**Hand-over after the visit to the anchoring-resin distributor**

They sell two-part resin for fixing threaded bar into concrete. It comes in side-by-side cartridges, and they want their own hand-pumped gun to sell with it. They expect 50,000 guns a year and aim for a factory cost of about €12.

What it must take:
- Cartridges with a large chamber 51 mm in outside diameter and 218 mm long, and a small chamber above it; 72 mm high overall.
- Piston centres 33 mm apart. The large bore is 44 mm; the small one is 19.7 mm (5:1 mix) or 14 mm (10:1). The pistons travel 190 mm.
- An outlet neck, either M15 on the large chamber's axis, or up to 24 mm wide and higher up.

What it must do:
- Push with 1.5 kN in all on cold resin; a 5:1 cartridge puts 1,250 N of it on the large piston and 250 N on the small one. Hand force at most 250 N.
- Keep the two pushing faces level within 0.5 mm, because the mix depends on it.
- Empty a cartridge in at most 50 strokes.
- Hold the pressure between strokes. The working hand must be able to stop the flow and free the plungers with at most 40 N.
- Take 2.5 kN, as when a nozzle has set hard, without the cartridge holder yielding.
- Take a 200 N pull when the user drags the plungers back.
- Last 2,000 cartridges.

Limits:
- At most 1.2 kg; people use it overhead.
- At most 380 mm long with the plungers forward, to fit their kit case.
- It lives on building sites: wet, concrete dust and dripped resin.

They reload many times a day, so the cartridge has to go in and out without tools.

The designer's answer:

**Two pistons, one hand**

The brief sets two load cases: 1.5 kN in daily work and 2.5 kN against a blocked nozzle. With a 5:1 cartridge the thrust splits into 1,250 N and 250 N, 33 mm apart, so its resultant lies 250 × 33 / 1,500 = 5.5 mm above the large piston's axis. I put the main rod on that axis.

I could drive both rods, but if one slipped, the mix would change unseen. I drive only the lower rod and tie the upper one to it with a yoke behind the gun. The yoke then carries 250 N × 33 mm = 8.25 Nm. At its rod hole, 11.6 mm of steel 4.76 mm thick remains, which gives 190 MPa in S355.

For the drive I compare a toothed rod and pawl with a smooth rod and tilting plates. Teeth hold without relying on friction, but they clog with resin, and milling them works against the €12. Smooth bar needs no teeth cut, and a plate grips it anywhere. One plate drives and a second one holds.

The trigger swings 30.5° about a rivet, and a second rivet 12 mm above it pushes the drive plate. The first 8° only tilt the plate, so the useful advance is 12 × (sin 6° + sin 16.5°) = 4.66 mm, or 41 strokes for 190 mm. An arm of 10 mm would give about 3.6 mm and 53 strokes. An arm of 15 mm would need 1,500 × 15 / 110 = 205 N low on the trigger before friction, and about 255 N with a quarter added. So it stays at 12 mm.

**Making the plates bite**

A plate pushed off-centre locks when the push's offset exceeds the distance between its biting edges, divided by twice the friction. The drive pin pushes 14 mm below the rod. A plain block 7.94 mm thick would bite over 8.2 mm and need a friction of 0.29, which greasy steel doesn't have. I open its 10.2 mm hole out to 14 mm from the front. That leaves a land of 2.3 mm, and at a tilt of 3.6° the edges bite 2.9 mm apart, so it locks from a friction of 0.10. The wide part also seats the return spring.

The release plate hangs on the same rod, with its top bearing against a hook behind it, about 16 mm above the axis. A countersink shortens its land to 2.4 mm; the edges bite 3.4 mm apart, and 0.11 is enough. A light spring keeps it cocked. The thumb pushes its tail forward to square it.

The plates put a couple of up to 1,500 N × 16 mm = 24 Nm into the rod. On 7.94 mm bar that is 490 MPa, within tempered 42CrMo4 at about 750 MPa. A 6 mm bar would see 1,130 MPa. The follower rod is 7.94 mm bar. The driven rod would be strong enough at that size, but not stiff enough: the small pusher could lag by 1.5 mm. So it is 10 mm thick between its M8 × 1 ends, and sees 240 MPa. The driven rod is induction-hardened where the plates bite; its threaded ends stay tough. The follower rod needs no hardening. The drive plate is case-hardened 16MnCr5, the release plate hardened 42CrMo4.

**An open cradle**

The cartridge drops in from above, so the thrust must return along the sides. A pressed half-round trough would do it. I use two curved strips of 50° each instead, two flat straps higher up, and a plate at each end, all S355. Leaving out the trough's bottom 80° saves about 130 g, and resin drips fall through. Strip cropped to length also needs less tooling than a deep pressing, which suits the price.

The cradle is 232 mm long and 52 mm wide inside. With the rods back, the pushers stand 12.4 mm out of the rear plate and leave 219.6 mm for the 218 mm cartridge. The front plate's slot is 26 mm wide and reaches 9 mm below the axis, 1.5 mm under a central M15 neck. A 19 mm bridge remains below it. Both plates are 4.76 mm thick, for the 2.5 kN of a blocked nozzle.

The large pusher is a dished disc of DC01, 38 mm across, which pushes with its flat brim: a 10:1 cartridge puts 1,360 N on its 339 mm², or 4 MPa. The small one is a turned cap of 12 mm, which enters the 14 mm bore. Pairs of thin M8 × 1 nuts lock the yoke and the large pusher, and set the pushing faces: the small one 0.3 mm ahead, as the driven rod bends under load.

**Body and handles**

The body has to join the cradle, pivot, hook and grip, so at this volume I die-cast it in A380, parted on its middle plane. Folded side plates would need spacers and more joints. A 6 mm web carries ribs, and the window's rear wall is 6 mm thick, with 2 mm radii in the corners that carry thrust. The hook is a block 7.7 mm deep, with three times the section modulus of a wedge 6.6 mm deep. The trigger is cast too, as a channel open to the rear.

Two M5 screws hold the cradle to the nose, 16 mm above and below the rod. The upper one takes 1,500 × 21.5 / 32 = 1,010 N, or 71 MPa on its 14.2 mm² stress area.

End plates and yoke are blanked; the release plate comes from a progressive die. The rivets are cold-headed and left soft, so that their tails can be rolled. The knob is moulded in PA6. Screws and nuts are standard bought parts. Powder coat protects the castings and cradle; the other steel parts are zinc-plated, and the finish of the bought nuts is still to be specified.

**Putting it together**

The cradle is welded in a jig and coated. The trigger's fork goes over the body and both rivets are set. The drive plate enters the window from the side, the spring enters the nose, and the cradle is screwed on from inside. Then come the release plate and its spring. The driven rod is fed in from behind through both plates and springs, and the large pusher is lowered in from above and set between its nuts. Only then does the follower rod go through the rear plate and take the small pusher, as it would block the way. Yoke and knob follow, and the nuts are locked once the small pusher stands 0.3 mm ahead.

**Check against the brief**

- Cartridge: met. 219.6 mm free length, 52 mm width, rods 33 mm apart; both necks fit. It goes in and out from above without tools.
- Piston travel of 190 mm: met. The pushers can move 219.6 mm.
- Strokes: 41 by geometry; to be tested, as the rod may settle back a little each time the holding plate takes over. Up to 0.86 mm a stroke can be lost before it takes more than 50.
- Hand force: met only low on the trigger. At 110 mm from the pivot, with the pull square to the lever, it is 164 N before friction, and I expect about 205 N. At the middle of the four finger hollows, about 83 mm from the pivot, it is at least 217 N before friction and probably 270 N or more: missed there. The hollows must move 15 mm down, on longer handles: 1,500 × 12 / 98 = 184 N, about 230 N with friction, which is still to be measured. Both outlines have to be worked out anew, as a longer trigger swings further into the grip.
- Level within 0.5 mm: met unloaded, with the small pusher set 0.3 mm ahead. Under full thrust with the rods far back, the driven rod bends. If it were 7.94 mm thick and took the yoke's whole moment, the small pusher would lag by about 1.5 mm; an even share with the follower rod would still leave 0.75 mm. At 10 mm, and with the 0.3 mm set ahead, bending leaves at most 1.5 × (7.94 / 10)⁴ − 0.3 = 0.3 mm. The rod's play in its 10.4 and 10.3 mm guide holes can add 33 × 0.35 / 60 = 0.2 mm, and the yoke bends a little too. That uses up the 0.5 mm, so the guides must fit closer, and the lag is to be measured at full thrust.
- Holding pressure: met by geometry from a friction of 0.11; to be tested with grease and dust.
- Release at 40 N: met without pressure, about 7 N. Missed at full thrust: at a friction of 0.15 the thumb needs roughly 160 N, falling as the pressure drops. A thumb lever must press the tail, at 10:1 until the pressure drops and at less after that, to keep its travel short. Its pivot and the way its ratio changes have to be worked out. At a friction of 0.2, with the tail pressed 45 mm from the hook, that is 1,500 × (16 − 3.4 / 0.4) / 45 / 10 = 25 N; it is to be tried with dust on the plate.
- 2.5 kN on the cradle: met by calculation. Plates of 3.42 mm would save about 60 g, but yield locally at the slot's foot and the upper screw hole from somewhere between 1.5 and 2.1 kN. At 4.76 mm that starts no lower than 1.5 × (4.76 / 3.42)² = 2.9 kN. Samples are still to be loaded. The body's hook sees about 107 MPa, below A380's yield of about 160 MPa, and is to be tested at this load too.
- 200 N pull: the 4.3 MPa under the screw head in the knob is little; the knob's flare is to be tested in bending.
- Life: to be tested. 2,000 cartridges are about 82,000 strokes. The weak spots are the hook's root, at an estimated 63 MPa, and the foot of the front plate's slot, which works at up to about half its yield load. Another is the driven rod's 6.6 mm groove at the yoke: 8.25 Nm gives up to 290 MPa there before the notch effect, so its fatigue life has to be worked out. As a wedge with a third of the section modulus, the hook would see 190 MPa at its root, above A380's yield, and 320 MPa at 2.5 kN.
- Mass: met as drawn, 1.14 kg; the longer handles and thumb lever must stay within the 60 g left.
- Length: met, 343 mm.
- Site use: coatings and open cradle serve it, except where the plates bite through the rod's zinc; to be tested.
- €12: not costed; parts, finishes and assembly have to be priced before release. Stock bar, cropped strip and two castings serve it.

The handles close on each other and can pinch. The edges that meet must be rounded and stop 8 mm apart, room for a fold of skin, with the grip moved back as far; this is to be tried with bare and gloved hands. The trigger stops against the grip, so it then needs another stop, which has to be worked out with the longer handles.

The soft drive pin will wear a small flat, which costs stroke, and the plates will mark the rod through its zinc, where it can rust. Both stay open: the pin needs a hard sleeve unless tests show that the flat stays small, and the rod needs protection that survives the bite.

The model below doesn't have the longer handles, the thumb lever, the closer guides or the moved grip yet. All four hold up its release: three for the brief, the grip for the user's fingers.

design.py (build123d, millimetres) builds the pieces and their assembly, and ends with product, the parts list, where each made piece names the folder of its shop programs. Its other words: bodies: what moves as one, the first standing still; joins: how the copies of a body hold; joints: a tree, each at 0 in the pose drawn; after: joints that move first; holds_by: the pair that keeps a setting, or hand, or load; stops: copies that meet at the end of a range; followers: pushed along until they touch; springs: their two ends; order: each copy with the way it comes from, and how far; show: about six seconds of the product at work; stands: false if it is held, hung or bolted down; yearly: how many are made in a year; spec: the ratings, loads, sizes and flows of such a product; turn: leaves its place by turning; aside: pushed off its place meanwhile.

FILE: design.py
"""Hand gun for two-component cartridges. Sizes count from the body's nose (x) and the driven rod's axis (z)."""
from functools import cache
from math import atan2, copysign, cos, radians, sin, tan

from build123d import *

# Outlines are lists of corners (u, v) or (u, v, radius). Sheet and bar have the shop's stock sizes.
HEIGHT = 164  # of the driven rod over the grip's tip
BAR_D, DRIVEN_D, ROD_GAP = 7.938, 10, 33  # bright bar; BAR_D, also of the driven rod's ends, is within the major diameter of M8 x 1, class 6g
SCREW_D, SCREW_HEAD, SCREW_HEAD_H, SCREW_KEY, SCREW_HOLE = 5, 9.5, 2.75, 3, 5.5  # ISO 7380 M5
CRADLE_SCREW_L, KNOB_SCREW_L = 16, 16
NUT_AF, NUT_H = 13, 4  # ISO 4035 M8 x 1
KNOB_NUT_AF, KNOB_NUT_H, KNOB_LOCK_H = 8, 4.7, 6.2  # ISO 7040 M5
DRILL_POINT = 1 / tan(radians(59))

# Cradle
CRADLE_L, CRADLE_R = 232, 26
PLATE_T, PLATE_TOP, PLATE_CORNER, KEEL_R = 4.76, 48, 2, 19
STRIP_T, STRIP_L = 1.9, CRADLE_L + 2 * PLATE_T
STRAP_W, STRAP_Z, TROUGH_ANGLE = 13, 27.5, 50
END_SIDE = [(CRADLE_R, PLATE_TOP, PLATE_CORNER), (CRADLE_R, -CRADLE_R * tan(radians(TROUGH_ANGLE / 2)), CRADLE_R)]
KEEL = (0, -CRADLE_R / sin(radians(TROUGH_ANGLE)), KEEL_R)  # reaches down between the trough sides, and bridges the neck slot
END_OUTLINE = END_SIDE + [KEEL] + [(-u, v, r) for u, v, r in END_SIDE[::-1]]
NECK_W, NECK_Z = 26, -9  # slot for the cartridge's neck, deep enough for a central M15 one
SCREW_Z, GUIDE_HOLE, DRIVEN_GUIDE = 16, 8.4, 10.4
REAR_HOLES = [(0, DRIVEN_GUIDE), (ROD_GAP, GUIDE_HOLE), (SCREW_Z, SCREW_HOLE), (-SCREW_Z, SCREW_HOLE)]
FRONT_X = -PLATE_T - CRADLE_L

# Plunger: yoke and large pusher are each locked between two thin nuts, which also set the small pusher 0.3 mm ahead; drawn level
THREAD_D, THREAD_PITCH, THREAD_HOLE, PROUD, SPARE_THREAD = 8, 1, 8.4, 1, 2
TIP_CHAMFER, BREAK = 0.7, 0.3
YOKE_X, YOKE_T, YOKE_W, YOKE_L, YOKE_R = 82.5, 4.76, 20, 52, 4
PUSHER_D, PUSHER_T, PUSHER_DEPTH, PUSHER_HUB, PUSHER_BRIM, PUSHER_BEND = 38, 1.9, 6.5, 17, 27, 3  # hollow face
CAP_D, CAP_L, CAP_THREAD, CAP_STUB, CAP_TAP, CAP_DRILL, CAP_DRILL_DEPTH = 12, 12, 6, 6.5, 8, 5, 9.6  # small pusher, on an M6 stub
RELIEF_D, RELIEF_W = 4.6, 1.6  # lets the small pusher seat on the rod's shoulder
DRIVEN_NECK = 6.6  # ends the driven rod's threads before its shoulders
HUB_X, YOKE_BACK = FRONT_X + PUSHER_DEPTH + PUSHER_T, YOKE_X + YOKE_T
REAR_THREAD, FRONT_THREAD = (SPARE_THREAD + 2 * NUT_H + t + PROUD for t in (YOKE_T, PUSHER_T))
ROD_END = YOKE_BACK + NUT_H + PROUD
DRIVEN_L = ROD_END - (HUB_X - PUSHER_T - NUT_H - PROUD)
FOLLOWER_L = ROD_END - (FRONT_X + CAP_L - CAP_STUB)
TRAVEL = -PLATE_T - HUB_X - NUT_H
KNOB_R, KNOB_L, KNOB_FLOOR = 19, 14, 3
KNOB_OUTSIDE = [(6.5, 0, 0.5), (6.8, 3.5, 5), (14.5, 10.5, 4), (KNOB_R - 0.1, 11, 1.2), (KNOB_R, KNOB_L - 1)]
KNOB_INSIDE = [(KNOB_R - 0.3, KNOB_L, 0.6), (14.5, KNOB_L, 4), (5.2, 6, 3), (5, KNOB_FLOOR, 0.2),
               (SCREW_HOLE / 2 + 0.05, KNOB_FLOOR), (SCREW_HOLE / 2, 0)]

# Drive: the trigger swings on the lower rivet, and the upper one pushes the drive plate's tail
PIVOT_X, PIVOT_Z, PIN_ARM, PIN_ANGLE, SWING = 37.5, -26, 12, 14, 30.5
PIN_X, PIN_Z = PIVOT_X + PIN_ARM * sin(radians(PIN_ANGLE)), PIVOT_Z + PIN_ARM * cos(radians(PIN_ANGLE))
RIVETS = [(PIVOT_X, PIVOT_Z), (PIN_X, PIN_Z)]
RIVET_D, RIVET_HEAD, RIVET_HEAD_H, RIVET_RIM, RIVET_GRIP = 6, 9.5, 2, 0.6, 24.5
RIVET_SHANK, RIVET_NECK = 22.5, 5  # a shoulder in the far cheek, so that setting cannot pinch the fork
RIVET_BORE, RIVET_BORE_L, ROLL_D, ROLL_H = 3.2, 1, 7.5, 1.2  # hollow tail, rolled over
RIVET_HOLE, NECK_HOLE, RIVET_SINK, PIVOT_HOLE = 6.1, 5.1, 7.2, 6.2
DRIVE_X, DRIVE_T, DRIVE_HOLE = PIN_X - RIVET_D / 2, 7.94, 10.17
DRIVE_RELIEF, DRIVE_RELIEF_L = 14, 4.5  # seats the spring and leaves a short biting land, so that the plate locks itself
SPRING_D = 12.6  # outside, of both springs
DRIVE_LAND, DRIVE_SEAT = (DRIVE_T - DRIVE_RELIEF_L - (DRIVE_RELIEF - d) / 2 * DRILL_POINT for d in (DRIVE_HOLE, SPRING_D))
DRIVE_SIDE = [(10, 11.5, 5), (10, -3.5, 4), (6, -7.5, 4), (6, -18.5, 4)]
DRIVE_OUTLINE = DRIVE_SIDE + [(-u, v, r) for u, v, r in DRIVE_SIDE[::-1]]
DRIVE_SPRING = dict(wire=1.0, outer=SPRING_D, active_coils=6, free_length=49, fitted_length=DRIVE_X - DRIVE_SEAT)
BITE, TAKE_UP = 3.6, 8  # the plate's tilt when it grips, and the trigger's swing until then
STROKE, ADVANCE = (PIN_ARM * (sin(radians(PIN_ANGLE - idle)) + sin(radians(SWING - PIN_ANGLE))) for idle in (0, TAKE_UP))

# Release: the plate rocks on the spur's hook, and its hole grips the rod when it leans RELEASE_TILT from square
RELEASE_X, RELEASE_TILT, RELEASE_T, RELEASE_W, RELEASE_HOLE = 64.2, 5.3, 3.42, 24, 10.27
RELEASE_SINK = 12.27  # leads the rod in from behind and leaves a short biting land, whose middle is at RELEASE_X
RELEASE_LAND = RELEASE_T - (RELEASE_SINK - RELEASE_HOLE) / 2
RELEASE_TOP, RELEASE_TOP_R, RELEASE_TAIL, RELEASE_TAIL_R = 18, 2, 28, 11
RELEASE_KNEE, RELEASE_BEND, RELEASE_BEND_R = 10.5, 8, 7
FORK_W, FORK_ROOT, FORK_R = 9.8, 10.5, 2  # straddles the web between spur and hook, and the hook's root
HOOK_Z = 16.5
HOOK_X = RELEASE_X + RELEASE_T - RELEASE_LAND / 2 - HOOK_Z * tan(radians(RELEASE_TILT))
RELEASE_SPRING = dict(wire=1.0, outer=SPRING_D, active_coils=2.5, free_length=13.5, fitted_length=7.3)

# Body: webs, ribs and lugs on its middle plane
DRAFT, SIDE_DRAFT, EDGE_R = 2, 1, 0.8
SLOPE = tan(radians(DRAFT))
WEB_HALF, RIB_HALF, CROSS_HALF, LUG_HALF, SPUR_HALF, HOOK_HALF, BOSS_HALF = 3, 7.5, 5.5, 4.5, 6.5, 8.5, 6.5
WINDOW_R, HOOK_ROOT_R = 2, 1.5  # in the inside corners that carry the thrust
WALL_X, WALL_T, RIB_T, WALL_HOLE, BOSS_R, WINDOW_TOP = 55, 6, 4, 10.3, 6.5, 15.3  # the back rib swells to the window's rear wall
WALL_FRONT, RIB_FRONT, WALL_MID = WALL_X - WALL_T, WALL_X - RIB_T, WALL_X - RIB_T / 2
PIN_STOP, LUG_X, SPUR_X = PIN_X + RIVET_D / 2, 62.3, 60.7
TOP_WEB = [(2, 17), (2, 20), (8.5, 24.5, 3), (19, 24.5, 20), (27.5, 23.2, 3), (30, 21.8, 3), (39, 21.8, 3), (41, 22.7, 3),
           (58.5, 21.5, 3), (62.5, 19.3, 3), (66.5, 19.3), (66.5, 12), (WALL_MID, 12), (WALL_MID, 5), (WALL_FRONT, 5),
           (WALL_FRONT, 8, WINDOW_R), (DRIVE_X, 8, 1), (DRIVE_X, WINDOW_TOP, WINDOW_R), (34, WINDOW_TOP), (34, 17)]
LOWER_WEB = [(2, -18), (2, -21.3), (45.5, -48.8), (WALL_MID, -48), (WALL_MID, -6), (WALL_FRONT, -6), (WALL_FRONT, -9, WINDOW_R),
             (PIN_STOP, -9, 1.5), (PIN_STOP, -21.5, 3), (22, -21.5, 6), (17, -18)]
BACK_RIB = [(16, WINDOW_TOP, 1.2), (WALL_FRONT, WINDOW_TOP, 8), (WALL_FRONT, -14, 20), (RIB_FRONT, -24, 20), (RIB_FRONT, -45), (57.5, -45),
            (WALL_X, -35, 30), (WALL_X, 19, 12), (16, 19, 1.2)]
CROSS_RIB = [(34, -35.5, 1.2), (34, -38.5, 1.2), (WALL_MID, -38.5), (WALL_MID, -35.5)]
STOP_LUG = [(WALL_MID, -15.8), (WALL_MID, -20.3), (LUG_X, -18.8, 1.1), (LUG_X, -16.2, 1.1)]
SPUR = [(WALL_MID, 9.5), (SPUR_X, 9.5, 1.2), (SPUR_X, 17, 1.2), (WALL_MID, 19)]
HOOK = [(HOOK_X - 0.2, HOOK_Z, 8), (HOOK_X + 1.5, 9, 1.5), (72.4, 9, 2), (72.4, 21, 2), (HOOK_X + 0.4, 21, 1)]
EJECTOR_AT, EJECTOR_D, EJECTOR_DEPTH = (20, -26.5), 6, 0.3
NOSE_L, NOSE_BOSS_R, FLANGE_T, FLANGE_R, FLANGE_ROOT_R = 18, 9, 5, 21.5, 0.5
NOSE_SECTION = [(0, -21), (-5, -20.7, 1), (-5, -12.5, 0.8), (-6.5, -12, 0.8), (-6.5, 10.5, 0.8), (-5, 11, 0.8), (-5, 20.7, 1), (0, 21)]
FLANGE_SECTION = [(0, -25), (-25, -25), (-25, 2), (-10, 3, 2), (-9, 25), (0, 25)]
NOSE_BORE, TAP_DEPTH, TAP_DRILL, TAP_DRILL_DEPTH = 13.4, 12, 4.2, 14  # for the drive spring and the cradle screws

# Handles: points (x, z) along the rounded face, half widths at x = 0, waists (from z, to z, by), and side outlines
HANDLE_R, HOLLOW_R, SECTIONS = 5, 2.5, 44
GRIP_HALF, GRIP_HOLLOW_HALF, GRIP_WAIST, GRIP_ROOF = 9.8, 8.3, (-103, -HEIGHT, 1.5), (45, 0, -49.5)
GRIP_BACK = [(55.5, -38), (57.5, -42.5), (62, -47.5), (71.5, -56), (74, -59.5), (72, -63), (66, -67), (64, -72), (65, -82),
             (70, -110), (74.5, -133.5), (75.5, -143), (74, -155), (71.5, -163.5), (70, -166.5)]
GRIP_SIDE = [(44, -46.3, 1.5), (66.5, -159, 3), (66, -162, 1.5), (70, -HEIGHT, 2), (85, -HEIGHT), (85, -42.5), (49, -42.5, 1.5), (49, -46, 1)]
GRIP_HOLLOW = [(56.5, -47), (61, -51), (67, -56.5), (68.5, -60), (63, -65), (61, -72), (62, -82), (67, -110), (71.5, -133.5),
               (72.5, -143), (71, -152), (67, -157), (62, -161)]
PANEL_DEPTH, PANEL_R = 0.8, 1.5  # a sunk panel in each side of the grip, which leaves a rim along its back
GRIP_PANEL = [(56, -47.5), (60, -51.5), (64.5, -56), (66, -59.5), (62, -65), (59.5, -72), (60.5, -82), (65.5, -110), (70, -133.5),
              (71, -143), (70, -152), (67.5, -157.5), (63, -162)]
TRIGGER_HALF, TRIGGER_HOLLOW_HALF, TRIGGER_WAIST = 11.5, 5.5, (-50, -80, 3)
TRIGGER_FACE = [(28, -6), (27.5, -18), (25.5, -26), (17.5, -34), (8.5, -43), (0.5, -51), (-1.5, -55.5), (0.5, -64.5), (-1, -70.5),
                (-4, -76), (-2, -84), (-2, -92.5), (-5.5, -100.5), (-4, -108.5), (-5, -116), (-8, -123), (-7, -132), (-8.5, -141),
                (-14, -149.5), (-17.5, -153.5), (-20, -157)]
TRIGGER_TIP, TRIGGER_TOP = -155.5, -8
TRIGGER_BACK = [(-11, TRIGGER_TIP, 6), (5, -131.5, 50), (9, -89, 35), (32, -45.5, 30), (45, -30.5, 14), (47.5, TRIGGER_TOP, 6.5)]
TRIGGER_SIDE = [(-17.5, TRIGGER_TIP, 1.5), *TRIGGER_BACK, (35.3, TRIGGER_TOP, 6.5), (24.4, -27), (-17.5, -27)]
TRIGGER_HOLLOW = [(31, -26), (13.5, -43), (4, -55.5), (3.5, -66), (1.5, -78), (1, -92.5), (-1, -107), (-2.5, -119), (-4, -133.5),
                  (-4.5, -144), (-3, -152)]
GAP_HALF, GAP_ENDS = 7.05, [(5, -27.5, 0), (55, -59, 2.5)]  # between the cheeks, at the pivot; (x, floor, top)
STANDING = (Align.CENTER, Align.CENTER, Align.MIN)


def outline(corners):
    with BuildSketch() as sketch:
        with BuildLine():
            FilletPolyline([c[:2] for c in corners], radius=[c[2] if c[2:] else 0 for c in corners], close=True)
        make_face()
    return sketch.sketch


def turned(corners):
    """A solid about z, from corners (radius, z)."""
    with BuildPart() as part:
        with BuildSketch(Plane.XZ):
            add(outline(corners))
        revolve(axis=Axis.Z)
    return part.part


def drilled(d, depth):
    """What a drill takes out, from z = 0 upward."""
    return turned([(0, 0), (d / 2, 0), (d / 2, depth), (0, depth + d / 2 * DRILL_POINT)])


def pad(corners, half, edge=0):
    """A drafted pad that rises from the middle plane toward -y."""
    with BuildPart() as part:
        with BuildSketch(Plane.XZ):
            add(outline(corners))
        extrude(amount=half)
        draft(part.faces().sort_by(Axis.Y)[1:-1], Plane.XZ, DRAFT)
        if edge:
            fillet(part.faces().sort_by(Axis.Y)[0].edges(), edge)
    return part.part


def rooted(raised, radius):
    """The webs and what stands on them, with a radius at its root that runs out at their edges."""
    with BuildPart() as part:
        Box(2 * HEIGHT, WEB_HALF, 2 * HEIGHT, align=(Align.CENTER, Align.MAX, Align.CENTER))
        add(raised)
        web = part.faces().filter_by(Plane.XZ).group_by(Axis.Y)[-2][0]
        fillet([edge for foot in web.inner_wires() for edge in foot.edges()], radius)
        add(pad(TOP_WEB, RIB_HALF) + pad(LOWER_WEB, RIB_HALF), mode=Mode.INTERSECT)
        add(raised)
    return part.part


def handle(points, reach, radius, half, taper, waist=(0, -1, 0)):
    """The -y half of a bar, from its rounded face through points to x = reach; its side has the draft taper along x."""
    path, lean, flare = Spline(points), copysign(SLOPE, reach - points[0][0]), tan(radians(taper))
    with BuildPart() as part:
        for step in range(SECTIONS + 1):
            x, z, _ = path @ (step / SECTIONS)
            share = min(max((z - waist[0]) / (waist[1] - waist[0]), 0), 1)
            side = half - waist[2] * share * share * (3 - 2 * share)
            with BuildSketch(Plane.XY.offset(z)):
                add(outline([(x, 0), (x + lean * side, -side - x * flare, radius), (reach, -side - reach * flare), (reach, 0)]))
        loft()
    return part.part


def nose_block(section, radius, mode, length):
    """Half of a block that runs back from the nose's face, with a round added to its section or bounding it."""
    with BuildPart() as part:
        with BuildSketch(Plane.YZ):
            add(outline(section))
            Circle(radius, mode=mode)
        extrude(amount=length + 1)
        split(bisect_by=Plane((length, 0, 0), z_dir=(-1, SLOPE, 0)))
        split(bisect_by=Plane.XZ)
    return part.part


def grip_panel():
    """What the sunk panel takes out of the grip's -y side; its floor follows the waist."""
    top, bottom, by = GRIP_WAIST
    with BuildPart() as part:
        add(handle(GRIP_PANEL, PIVOT_X, PANEL_R, 2 * PANEL_R, 0, (top, bottom, -by)))
        mirror(about=Plane.XZ.offset((GRIP_HALF - PANEL_DEPTH) / 2 + PANEL_R), mode=Mode.REPLACE)
    return part.part


@cache
def body_half():
    """The outside of the body on the -y side."""
    with BuildPart() as nose:
        add(nose_block(NOSE_SECTION, NOSE_BOSS_R, Mode.ADD, NOSE_L))
        add(nose_block(FLANGE_SECTION, FLANGE_R, Mode.INTERSECT, FLANGE_T))
        root = nose.edges(Select.NEW).filter_by_position(Axis.X, FLANGE_T - 1, FLANGE_T)
        fillet(root.filter_by_position(Axis.Y, -NOSE_BOSS_R - 0.5, -LUG_HALF).filter_by_position(Axis.Z, -20, 20), FLANGE_ROOT_R)
    with BuildPart() as grip:
        add(handle(GRIP_BACK, PIVOT_X, HANDLE_R, GRIP_HALF, 0, GRIP_WAIST))
        add(pad(GRIP_SIDE, GRIP_HALF + 3), mode=Mode.INTERSECT)
        add(grip_panel(), mode=Mode.SUBTRACT)
    with BuildPart() as ribs:
        add([pad(BACK_RIB, RIB_HALF, EDGE_R), pad(CROSS_RIB, CROSS_HALF, EDGE_R)])
        with Locations(Plane.XZ * Pos(PIVOT_X, PIVOT_Z)):
            Cone(BOSS_R, BOSS_R - BOSS_HALF * SLOPE, BOSS_HALF, rotation=(0, 0, 90), align=STANDING)
    with BuildPart() as part:
        add([rooted(ribs.part, EDGE_R), rooted(pad(SPUR, SPUR_HALF, EDGE_R), EDGE_R), rooted(pad(HOOK, HOOK_HALF, EDGE_R), HOOK_ROOT_R)])
        add(pad(STOP_LUG, LUG_HALF, EDGE_R))
        add(nose.part)
        add(grip.part)
        with Locations(Plane.XZ.offset(WEB_HALF - EJECTOR_DEPTH) * Pos(EJECTOR_AT)):
            Cone(EJECTOR_D / 2, EJECTOR_D / 2 + EJECTOR_DEPTH, EJECTOR_DEPTH, align=STANDING, mode=Mode.SUBTRACT)
    return part.part


@cache
def grip_hollow(reach=PIVOT_X):
    """Half of the hollow in the grip, open to the front."""
    with BuildPart() as part:
        add(handle(GRIP_HOLLOW, reach, HOLLOW_R, GRIP_HOLLOW_HALF, -DRAFT, GRIP_WAIST))
        split(bisect_by=Plane(GRIP_ROOF, z_dir=(-SLOPE, 0, -1)))
    return part.part


def spring_bore():
    with BuildPart(Plane.YZ) as part:
        Cone(NOSE_BORE / 2 + (NOSE_L + 1) * SLOPE, NOSE_BORE / 2, NOSE_L + 1, align=STANDING)
    return part.part


def make_body():
    with BuildPart() as part:
        add(body_half())
        add(grip_hollow(), mode=Mode.SUBTRACT)
        mirror(about=Plane.XZ)
        add(spring_bore(), mode=Mode.SUBTRACT)
        with Locations(Plane.XZ * Pos(PIVOT_X, PIVOT_Z)):
            Hole(PIVOT_HOLE / 2, RIB_HALF)
        with Locations(Plane.YZ.offset(WALL_X)):
            Hole(WALL_HOLE / 2, WALL_T + 1)
        with Locations(Plane.YZ), Locations((0, SCREW_Z), (0, -SCREW_Z)):
            add(drilled(TAP_DRILL, TAP_DRILL_DEPTH), mode=Mode.SUBTRACT)
            Hole(SCREW_D / 2, TAP_DEPTH)
    return part.part


@cache
def trigger_half():
    """The outside of the trigger on the -y side."""
    with BuildPart() as part:
        add(handle(TRIGGER_FACE, WALL_MID, HANDLE_R, TRIGGER_HALF, SIDE_DRAFT, TRIGGER_WAIST))
        with BuildSketch(Plane.XZ.offset(-1)):
            add(outline(TRIGGER_SIDE))
        extrude(amount=RIVET_GRIP, mode=Mode.INTERSECT)
    return part.part


@cache
def trigger_hollow():
    """Half of the gap between the cheeks and of the channel below it, open to the rear."""
    with BuildPart() as part:
        for x, floor, top in GAP_ENDS:
            with BuildSketch(Plane.YZ.offset(x)), Locations((0, top)):
                Rectangle(GAP_HALF + (x - PIVOT_X) * SLOPE, top - floor, align=Align.MAX)
        loft(ruled=True)
        add(handle(TRIGGER_HOLLOW, RIB_FRONT, HOLLOW_R, TRIGGER_HOLLOW_HALF, DRAFT))
    return part.part

def make_trigger():
    with BuildPart() as part:
        add(trigger_half())
        add(trigger_hollow(), mode=Mode.SUBTRACT)
        mirror(about=Plane.XZ)
        with Locations(Plane.XZ.offset(RIVET_GRIP / 2)), Locations(*RIVETS):
            CounterSinkHole(NECK_HOLE / 2, RIVET_SINK / 2, RIVET_GRIP + 1, 90)
            add(drilled(RIVET_HOLE, RIVET_SHANK), rotation=(180, 0, 0), mode=Mode.SUBTRACT)
    return part.part


def make_rivet(tail=None):
    """A semi-tubular shoulder rivet with an oval head: as set, or with a straight tail of that length."""
    r, head, neck, bore, end = RIVET_D / 2, RIVET_HEAD / 2, RIVET_NECK / 2, RIVET_BORE / 2, -RIVET_GRIP
    shank = [(r, 0, 0.5), (r, -RIVET_SHANK), (neck, -RIVET_SHANK - (r - neck) * DRILL_POINT)]
    rolled = [(neck, end), (ROLL_D / 2, end, 0.4), (ROLL_D / 2, end - ROLL_H, 0.7), (bore, end - ROLL_H, 1)]
    tube = [(neck, end - tail), (bore, end - tail)] if tail else rolled
    corners = [(head, RIVET_RIM), (head, 0), *shank, *tube, (bore, end + RIVET_BORE_L, 0.5), (0, end + RIVET_BORE_L), (0, RIVET_HEAD_H)]
    with BuildPart() as part:
        with BuildSketch(Plane.XZ):
            add(outline(corners))
            with BuildLine():
                crown = TangentArc(corners[-1], corners[0], tangent=(1, 0))
                Line(crown @ 0, crown @ 1)
            make_face()
        revolve(axis=Axis.Z)
    return part.part


def make_rear_plate():
    with BuildPart() as part:
        with BuildSketch():
            add(outline(END_OUTLINE))
            for z, d in REAR_HOLES:
                with Locations((0, z)):
                    Circle(d / 2, mode=Mode.SUBTRACT)
        extrude(amount=PLATE_T)
    return part.part

def make_front_plate():
    with BuildPart() as part:
        with BuildSketch() as sketch:
            add(outline(END_OUTLINE))
            with Locations((0, PLATE_TOP)):
                SlotOverall(2 * (PLATE_TOP - NECK_Z), NECK_W, rotation=90, mode=Mode.SUBTRACT)
            fillet(sketch.vertices().group_by(Axis.Y)[-1].sort_by(Axis.X)[1:-1], PLATE_CORNER)
        extrude(amount=PLATE_T)
    return part.part


def make_strap():
    with BuildPart() as part:
        with BuildSketch():
            Rectangle(STRIP_L, STRAP_W)
        extrude(amount=STRIP_T)
    return part.part


def make_trough_side():
    """Curved about the x axis, with its middle at the bottom."""
    with BuildPart() as part:
        with BuildSketch(Plane.XZ.rotated((-TROUGH_ANGLE / 2, 0, 0))), Locations((0, -CRADLE_R - STRIP_T / 2)):
            Rectangle(STRIP_L, STRIP_T)
        revolve(axis=Axis.X, revolution_arc=TROUGH_ANGLE)
    return part.part


def make_drive_plate():
    with BuildPart() as part:
        with BuildSketch():
            add(outline(DRIVE_OUTLINE))
        extrude(amount=DRIVE_T)
        Hole(DRIVE_HOLE / 2)
        add(drilled(DRIVE_RELIEF, DRIVE_RELIEF_L), mode=Mode.SUBTRACT)
    return part.part


def make_release_plate():
    """Its hole lies on the z axis; the thumb tail is bent toward +z."""
    with BuildPart() as part:
        with BuildSketch() as top:
            with Locations((0, -RELEASE_KNEE)):
                Rectangle(RELEASE_W, RELEASE_KNEE + RELEASE_TOP, align=(Align.CENTER, Align.MIN))
            with Locations((0, RELEASE_TOP)):
                RectangleRounded(FORK_W, 2 * (RELEASE_TOP - FORK_ROOT), FORK_R, mode=Mode.SUBTRACT)
            fillet(top.vertices().group_by(Axis.Y)[-1], RELEASE_TOP_R)
        extrude(amount=RELEASE_T)
        with Locations((0, 0, RELEASE_T)):
            CounterSinkHole(RELEASE_HOLE / 2, RELEASE_SINK / 2, RELEASE_T, 90)
        knee = Axis((0, -RELEASE_KNEE, RELEASE_T + RELEASE_BEND_R), (-1, 0, 0))
        revolve(part.faces().sort_by(Axis.Y)[0], knee, RELEASE_BEND)
        bent = Plane(Pos(knee.position) * Rot(-RELEASE_BEND)).offset(-RELEASE_T - RELEASE_BEND_R)
        with BuildSketch(bent) as tail:
            Rectangle(RELEASE_W, RELEASE_TAIL, align=(Align.CENTER, Align.MAX))
            fillet(tail.vertices().group_by(Axis.Y)[0], RELEASE_TAIL_R)
        extrude(amount=RELEASE_T)
    return part.part


def rod(length, front):
    """A rod from its front tip at z = 0; front: the corners of that end."""
    return turned([(0, 0), *front, (BAR_D / 2, length - TIP_CHAMFER), (BAR_D / 2 - TIP_CHAMFER, length), (0, length)])


def make_driven_rod():
    """Full thickness between two shoulders, with a groove where each thread ends."""
    r, neck, thick = BAR_D / 2, DRIVEN_NECK / 2, DRIVEN_D / 2
    front, rear = FRONT_THREAD, DRIVEN_L - REAR_THREAD
    return rod(DRIVEN_L, [(r - TIP_CHAMFER, 0), (r, TIP_CHAMFER), (r, front - RELIEF_W), (neck, front - RELIEF_W), (neck, front),
                          (thick - BREAK, front), (thick, front + BREAK), (thick, rear - BREAK), (thick - BREAK, rear),
                          (neck, rear), (neck, rear + RELIEF_W), (r, rear + RELIEF_W)])


def make_follower_rod():
    r, groove = CAP_THREAD / 2, CAP_STUB - RELIEF_W
    return rod(FOLLOWER_L, [(r - TIP_CHAMFER, 0), (r, TIP_CHAMFER), (r, groove), (RELIEF_D / 2, groove), (RELIEF_D / 2, CAP_STUB),
                            (BAR_D / 2 - BREAK, CAP_STUB), (BAR_D / 2, CAP_STUB + BREAK)])


def pusher_front(rim):
    """Corners of the large pusher's hollow face, out to the radius rim."""
    return [(0, PUSHER_DEPTH), (PUSHER_HUB / 2, PUSHER_DEPTH, PUSHER_BEND), (PUSHER_BRIM / 2, 0, PUSHER_BEND + PUSHER_T), (rim, 0)]


def pusher_back(rim):
    """Corners of its back, one thickness further on."""
    out = PUSHER_T * tan(atan2(PUSHER_DEPTH, (PUSHER_BRIM - PUSHER_HUB) / 2) / 2)
    hub = PUSHER_DEPTH + PUSHER_T
    return [(rim, PUSHER_T), (PUSHER_BRIM / 2 + out, PUSHER_T, PUSHER_BEND), (PUSHER_HUB / 2 + out, hub, PUSHER_BEND + PUSHER_T), (0, hub)]


def make_large_pusher():
    with BuildPart() as part:
        add(turned(pusher_front(PUSHER_D / 2) + pusher_back(PUSHER_D / 2)))
        Hole(THREAD_HOLE / 2)
    return part.part


def make_small_pusher():
    """A blind cap, tapped from its open end at z = 0."""
    with BuildPart() as part:
        Cylinder(CAP_D / 2, CAP_L, align=(Align.CENTER, Align.CENTER, Align.MAX))
        chamfer(part.edges().filter_by(GeomType.CIRCLE), TIP_CHAMFER)
        add(drilled(CAP_DRILL, CAP_DRILL_DEPTH), rotation=(180, 0, 0), mode=Mode.SUBTRACT)
        CounterSinkHole(CAP_THREAD / 2, CAP_THREAD / 2 + BREAK, CAP_TAP, 90)
    return part.part


def make_yoke():
    with BuildPart() as part:
        with BuildSketch():
            RectangleRounded(YOKE_W, YOKE_L, YOKE_R)
            Circle(SCREW_HOLE / 2, mode=Mode.SUBTRACT)
            with GridLocations(0, ROD_GAP, 1, 2):
                Circle(THREAD_HOLE / 2, mode=Mode.SUBTRACT)
        extrude(amount=YOKE_T)
    return part.part


def make_knob():
    return turned(KNOB_OUTSIDE + KNOB_INSIDE)


def spring(wire, outer, fitted_length, **coils):
    with BuildPart() as part:
        with BuildSketch():
            Circle(outer / 2)
            Circle(outer / 2 - wire, mode=Mode.SUBTRACT)
        extrude(amount=fitted_length)
    return part.part


def make_drive_spring():
    return spring(**DRIVE_SPRING)


def make_release_spring():
    return spring(**RELEASE_SPRING)


def make_nut(d, flats, height, collar_top=None):
    """A hexagon nut; a lock nut has a collar that holds its nylon ring."""
    corner, bevel = flats / 2 / cos(radians(30)), 0.06 * flats
    with BuildPart() as part:
        with BuildSketch():
            RegularPolygon(corner, 6)
        extrude(amount=height)
        rim = [(flats / 2, 0), (corner + 0.1, bevel), (corner + 0.1, height - bevel), (flats / 2, height)]
        add(turned([(d / 2, 0), *rim, (d / 2, height)]), mode=Mode.INTERSECT)
        if collar_top:
            add(turned([(d / 2, height), (0.47 * flats, height), (0.4 * flats, collar_top), (d / 2, collar_top)]))
    return part.part


def make_screw(length):
    """A button head with a hexagon socket."""
    r, head = SCREW_D / 2, SCREW_HEAD / 2
    with BuildPart() as part:
        add(turned([(0, -length), (r - 0.6, -length), (r, 0.6 - length), (r, 0), (head, 0), (head, 0.4), (3.5, 2, 4), (1.9, SCREW_HEAD_H), (0, SCREW_HEAD_H)]))
        with BuildSketch(Plane.XY.offset(SCREW_HEAD_H)):
            RegularPolygon(SCREW_KEY / 2, 6, major_radius=False)
        extrude(amount=-2, mode=Mode.SUBTRACT)
    return part.part


def on_axis(x, z=0, way=1):
    """Lays a piece's z along the gun, to the rear or (way = -1) to the front."""
    return Plane((x, 0, HEIGHT + z), x_dir=(0, way, 0), z_dir=(way, 0, 0)).location


def at(x, z=0):
    return [x, 0, HEIGHT + z]


if __name__ == "__main__":
    nut, screw, rivet = make_nut(THREAD_D, NUT_AF, NUT_H), make_screw(CRADLE_SCREW_L), make_rivet()
    strap, trough_side, middle = make_strap(), make_trough_side(), at(-STRIP_L / 2)
    assembly = Compound(children=[
        Location(at(0)) * make_body(),  # Body-1
        Location(at(0)) * make_trigger(),  # Trigger-1
        *[Location((x, -RIVET_GRIP / 2, HEIGHT + z), (90, 0, 0)) * rivet for x, z in RIVETS],  # Rivet
        on_axis(-PLATE_T) * make_rear_plate(),  # Rear plate-1
        on_axis(FRONT_X - PLATE_T) * make_front_plate(),  # Front plate-1
        *[Location(middle, (side * (90 - TROUGH_ANGLE / 2), 0, 0)) * trough_side for side in (-1, 1)],  # Trough side
        *[Location(middle) * Location((0, side * CRADLE_R, STRAP_Z), (-side * 90, 0, 0)) * strap for side in (-1, 1)],  # Strap
        *[on_axis(-PLATE_T, z, -1) * screw for z in (SCREW_Z, -SCREW_Z)],  # Cradle screw
        on_axis(DRIVE_X - DRIVE_T) * make_drive_plate(),  # Drive plate-1
        on_axis(0) * make_drive_spring(),  # Drive spring-1
        on_axis(RELEASE_X) * Location((0, 0, 0), (-RELEASE_TILT, 0, 0)) * Location((0, 0, -RELEASE_LAND / 2)) * make_release_plate(),  # Release plate-1
        on_axis(WALL_X) * make_release_spring(),  # Release spring-1
        on_axis(ROD_END - DRIVEN_L) * make_driven_rod(),  # Driven rod-1
        on_axis(ROD_END - FOLLOWER_L, ROD_GAP) * make_follower_rod(),  # Follower rod-1
        on_axis(FRONT_X) * make_large_pusher(),  # Large pusher-1
        on_axis(FRONT_X + CAP_L, ROD_GAP) * make_small_pusher(),  # Small pusher-1
        on_axis(HUB_X) * nut,  # Pusher nut-1
        on_axis(HUB_X - PUSHER_T, 0, -1) * nut,  # Pusher lock nut-1
        on_axis(YOKE_X, ROD_GAP / 2) * make_yoke(),  # Yoke-1
        *[on_axis(YOKE_X - NUT_H, z) * nut for z in (0, ROD_GAP)],  # Yoke nut
        *[on_axis(YOKE_BACK, z) * nut for z in (0, ROD_GAP)],  # Yoke lock nut
        on_axis(YOKE_BACK, ROD_GAP / 2) * make_knob(),  # Knob-1
        on_axis(YOKE_BACK + KNOB_FLOOR, ROD_GAP / 2) * make_screw(KNOB_SCREW_L),  # Knob screw-1
        on_axis(YOKE_X, ROD_GAP / 2, -1) * make_nut(SCREW_D, KNOB_NUT_AF, KNOB_NUT_H, KNOB_LOCK_H),  # Knob nut-1
    ])

RED, BLACK, ZINC = "#b8231f paint", "black paint", "zinc steel"
LOADED = 205  # where the pushers meet the pistons of a full cartridge
REAR, FRONT, UP, NEAR = [1, 0, 0], [-1, 0, 0], [0, 0, 1], [0, -1, 0]


def made(folder, material, finish, **more):
    return {"folder": folder, "material": material, "finish": finish, **more}


def thread(male, d, start, end):
    return {"male": male, "d": d, "pitch": THREAD_PITCH, "from": [0, 0, start], "to": [0, 0, end]}


def rod_threads(length, front_d, front, rear=REAR_THREAD):
    return [thread(True, front_d, 0, front), thread(True, THREAD_D, length, length - rear)]


product = {
    "name": "Two-component cartridge gun",
    "yearly": 50000,
    "stands": False,
    "pieces": {
        "Body": made("body", "aluminium A380", BLACK),
        "Trigger": made("trigger", "aluminium A380", BLACK),
        "Rivet": made("rivet", "bolt steel 23MnB4", ZINC, set=True),
        "Rear plate": made("rear_plate", "structural steel S355", RED),
        "Front plate": made("front_plate", "structural steel S355", RED),
        "Trough side": made("trough_side", "structural steel S355", RED),
        "Strap": made("strap", "structural steel S355", RED),
        "Drive plate": made("drive_plate", "case-hardening steel 16MnCr5", ZINC),
        "Drive spring": made("drive_spring", "spring steel", ZINC),
        "Release plate": made("release_plate", "alloy steel 42CrMo4", ZINC),
        "Release spring": made("release_spring", "spring steel", ZINC),
        "Driven rod": made("driven_rod", "alloy steel 42CrMo4", ZINC, threads=rod_threads(DRIVEN_L, THREAD_D, FRONT_THREAD - RELIEF_W, REAR_THREAD - RELIEF_W)),
        "Follower rod": made("follower_rod", "alloy steel 42CrMo4", ZINC, threads=rod_threads(FOLLOWER_L, CAP_THREAD, CAP_STUB - RELIEF_W)),
        "Large pusher": made("large_pusher", "steel DC01", ZINC),
        "Small pusher": made("small_pusher", "free-cutting steel 11SMnPb30", ZINC, threads=[thread(False, CAP_THREAD, 0, -CAP_TAP)]),
        "Yoke": made("yoke", "structural steel S355", ZINC),
        "Knob": made("knob", "PA6", "black plastic"),
        "Cradle screw": {"bought": f"ISO7380 M5x{CRADLE_SCREW_L}", "finish": ZINC},
        "Knob screw": {"bought": f"ISO7380 M5x{KNOB_SCREW_L}", "finish": ZINC},
        **{name: {"bought": "ISO4035 M8x1"} for name in ("Pusher nut", "Pusher lock nut", "Yoke nut", "Yoke lock nut")},
        "Knob nut": {"bought": "ISO7040 M5"},
    },
    "bodies": {
        "frame": ["Body-1"],
        "trigger": ["Trigger-1", "Rivet-1", "Rivet-2"],
        "drive plate": ["Drive plate-1"],
        "release plate": ["Release plate-1"],
        "plunger": ["Driven rod-1", "Follower rod-1", "Large pusher-1", "Small pusher-1", "Pusher nut-1", "Pusher lock nut-1", "Yoke-1",
                    "Yoke nut-1", "Yoke nut-2", "Yoke lock nut-1", "Yoke lock nut-2", "Knob-1", "Knob screw-1", "Knob nut-1"],
    },
    "joins": [
        # TIG welds, made in a jig
        *[[f"{strip}-{n}", plate, "weld"] for strip in ("Trough side", "Strap") for n in (1, 2) for plate in ("Rear plate-1", "Front plate-1")],
        ["Rivet-1", "Trigger-1", "stake"],
        ["Rivet-2", "Trigger-1", "stake"],
        # Threads that no second nut or nylon ring locks get a medium threadlocker, which tools can undo
        ["Cradle screw-1", "Body-1", "glue"],
        ["Cradle screw-2", "Body-1", "glue"],
        ["Small pusher-1", "Follower rod-1", "glue"],
    ],
    "joints": [
        {"name": "squeeze", "type": "hinge", "on": "frame", "moves": "trigger", "at": at(PIVOT_X, PIVOT_Z), "axis": NEAR, "range": [0, SWING]},
        # The drive plate rides on the rod. Cocked, it carries the plunger with it; square, it slides back alone.
        {"name": "feed", "type": "turn-slide", "on": "frame", "moves": "drive plate", "at": at(DRIVE_X - DRIVE_LAND / 2),
         "axis": FRONT, "about": [0, 1, 0], "range": {"slide": [0, STROKE], "turn": [0, BITE]}, "after": {"squeeze": TAKE_UP}},
        # The release plate has no pin: it hangs on the rod, and its tines rock and slip on the hook
        {"name": "release", "type": "hinge", "on": "frame", "moves": "release plate", "at": at(HOOK_X, HOOK_Z), "axis": [0, 1, 0], "range": [0, RELEASE_TILT]},
        # Only pulling back needs the release; forward, the rod slips through the release plate
        {"name": "plunger", "type": "slide", "on": "frame", "moves": "plunger", "at": at(0), "axis": REAR, "range": [0, TRAVEL],
         "after": {"release": RELEASE_TILT}, "holds_by": ["Release plate-1", "Driven rod-1"]},
    ],
    "followers": [{"joint": "feed.slide", "between": ["Drive plate-1", "Rivet-2"], "toward": -1}],
    "stops": [
        {"joint": "squeeze", "at": 0, "between": ["Rivet-2", "Body-1"]},
        {"joint": "squeeze", "at": SWING, "between": ["Trigger-1", "Body-1"]},
        {"joint": "feed.slide", "at": 0, "between": ["Drive plate-1", "Body-1"]},
        {"joint": "feed.turn", "at": BITE, "between": ["Drive plate-1", "Driven rod-1"]},
        {"joint": "release", "at": 0, "between": ["Release plate-1", "Driven rod-1"]},
        {"joint": "release", "at": RELEASE_TILT, "between": ["Release plate-1", "Body-1"]},
        {"joint": "plunger", "at": 0, "between": ["Large pusher-1", "Front plate-1"]},
        {"joint": "plunger", "at": TRAVEL, "between": ["Pusher nut-1", "Rear plate-1"]},
    ],
    "springs": [
        {"copy": "Drive spring-1", "from": ["frame", at(0)], "to": ["drive plate", at(DRIVE_X - DRIVE_SEAT)]},
        {"copy": "Release spring-1", "from": ["frame", at(WALL_X)], "to": ["release plate", at(WALL_X + RELEASE_SPRING["fitted_length"])]},
    ],
    "order": [
        {"put": ["Body-1"]},
        {"put": ["Trigger-1"], "from": [-0.6, 0, -0.8], "travel": 60},
        {"put": ["Rivet-1", "Rivet-2"], "from": NEAR, "travel": 30},
        {"put": ["Drive plate-1"], "path": [[-10, 0, 0], [0, -30, 0]]},
        {"put": ["Drive spring-1"], "from": FRONT, "travel": 35},
        {"group": "cradle", "steps": [
            {"put": ["Rear plate-1"]},
            {"put": ["Trough side-1", "Strap-1"], "from": NEAR, "travel": 20},
            {"put": ["Trough side-2", "Strap-2"], "from": [0, 1, 0], "travel": 20},
            {"put": ["Front plate-1"], "from": FRONT, "travel": 20}]},
        {"put": ["@cradle"], "from": FRONT, "travel": 20},
        {"put": ["Cradle screw-1", "Cradle screw-2"], "from": FRONT, "travel": 20},
        {"put": ["Release plate-1"], "from": [sin(radians(RELEASE_TILT)), 0, -cos(radians(RELEASE_TILT))], "travel": 10},
        {"put": ["Release spring-1"], "from": NEAR, "travel": 20},
        {"put": ["Driven rod-1"], "from": REAR, "travel": 300},
        {"put": ["Pusher nut-1"], "from": FRONT, "travel": 25},
        {"put": ["Large pusher-1"], "from": UP, "travel": 70, "aside": {"Driven rod-1": [20, 0, 0], "Pusher nut-1": [20, 0, 0]}},
        {"put": ["Pusher lock nut-1"], "from": FRONT, "travel": 20},
        {"put": ["Follower rod-1"], "from": REAR, "travel": 300},
        {"put": ["Small pusher-1"], "from": FRONT, "travel": 25},
        {"put": ["Yoke nut-1", "Yoke nut-2"], "from": REAR, "travel": 20},
        {"put": ["Yoke-1"], "from": REAR, "travel": 20},
        {"put": ["Yoke lock nut-1", "Yoke lock nut-2"], "from": REAR, "travel": 15},
        {"put": ["Knob-1"], "from": REAR, "travel": 15},
        {"put": ["Knob nut-1"], "from": NEAR, "travel": 20},
        {"put": ["Knob screw-1"], "from": REAR, "travel": 30},
    ],
    "spec": {
        "size": [343, 56, 212], "grams": 1140,
        "work": [{"drive": "squeeze", "by": "hand", "out": "feed.slide", "travel": round(ADVANCE, 1), "newtons": 1500}],
        "loads": [{"joint": "squeeze", "newtons": 250},
                  {"on": "Large pusher-1", "newtons": 1250, "way": REAR, "at": at(HUB_X)},
                  {"on": "Small pusher-1", "newtons": 250, "way": REAR, "at": at(FRONT_X, ROD_GAP)},
                  {"on": "Front plate-1", "newtons": 1500, "way": FRONT, "at": at(FRONT_X, -NECK_W / 2)}],
    },
    "show": [
        {"move": {"release": RELEASE_TILT}, "seconds": 0.4},
        {"move": {"plunger": LOADED}, "seconds": 1.3},
        {"move": {"release": 0}, "seconds": 0.3},
        *[step for n in range(1, 5) for step in (
            {"move": {"squeeze": TAKE_UP, "feed.turn": BITE}, "seconds": 0.15},
            {"move": {"squeeze": SWING, "plunger": LOADED - n * ADVANCE}, "seconds": 0.5},
            {"move": {"squeeze": 0, "feed.turn": 0}, "seconds": 0.35})],
    ],
}
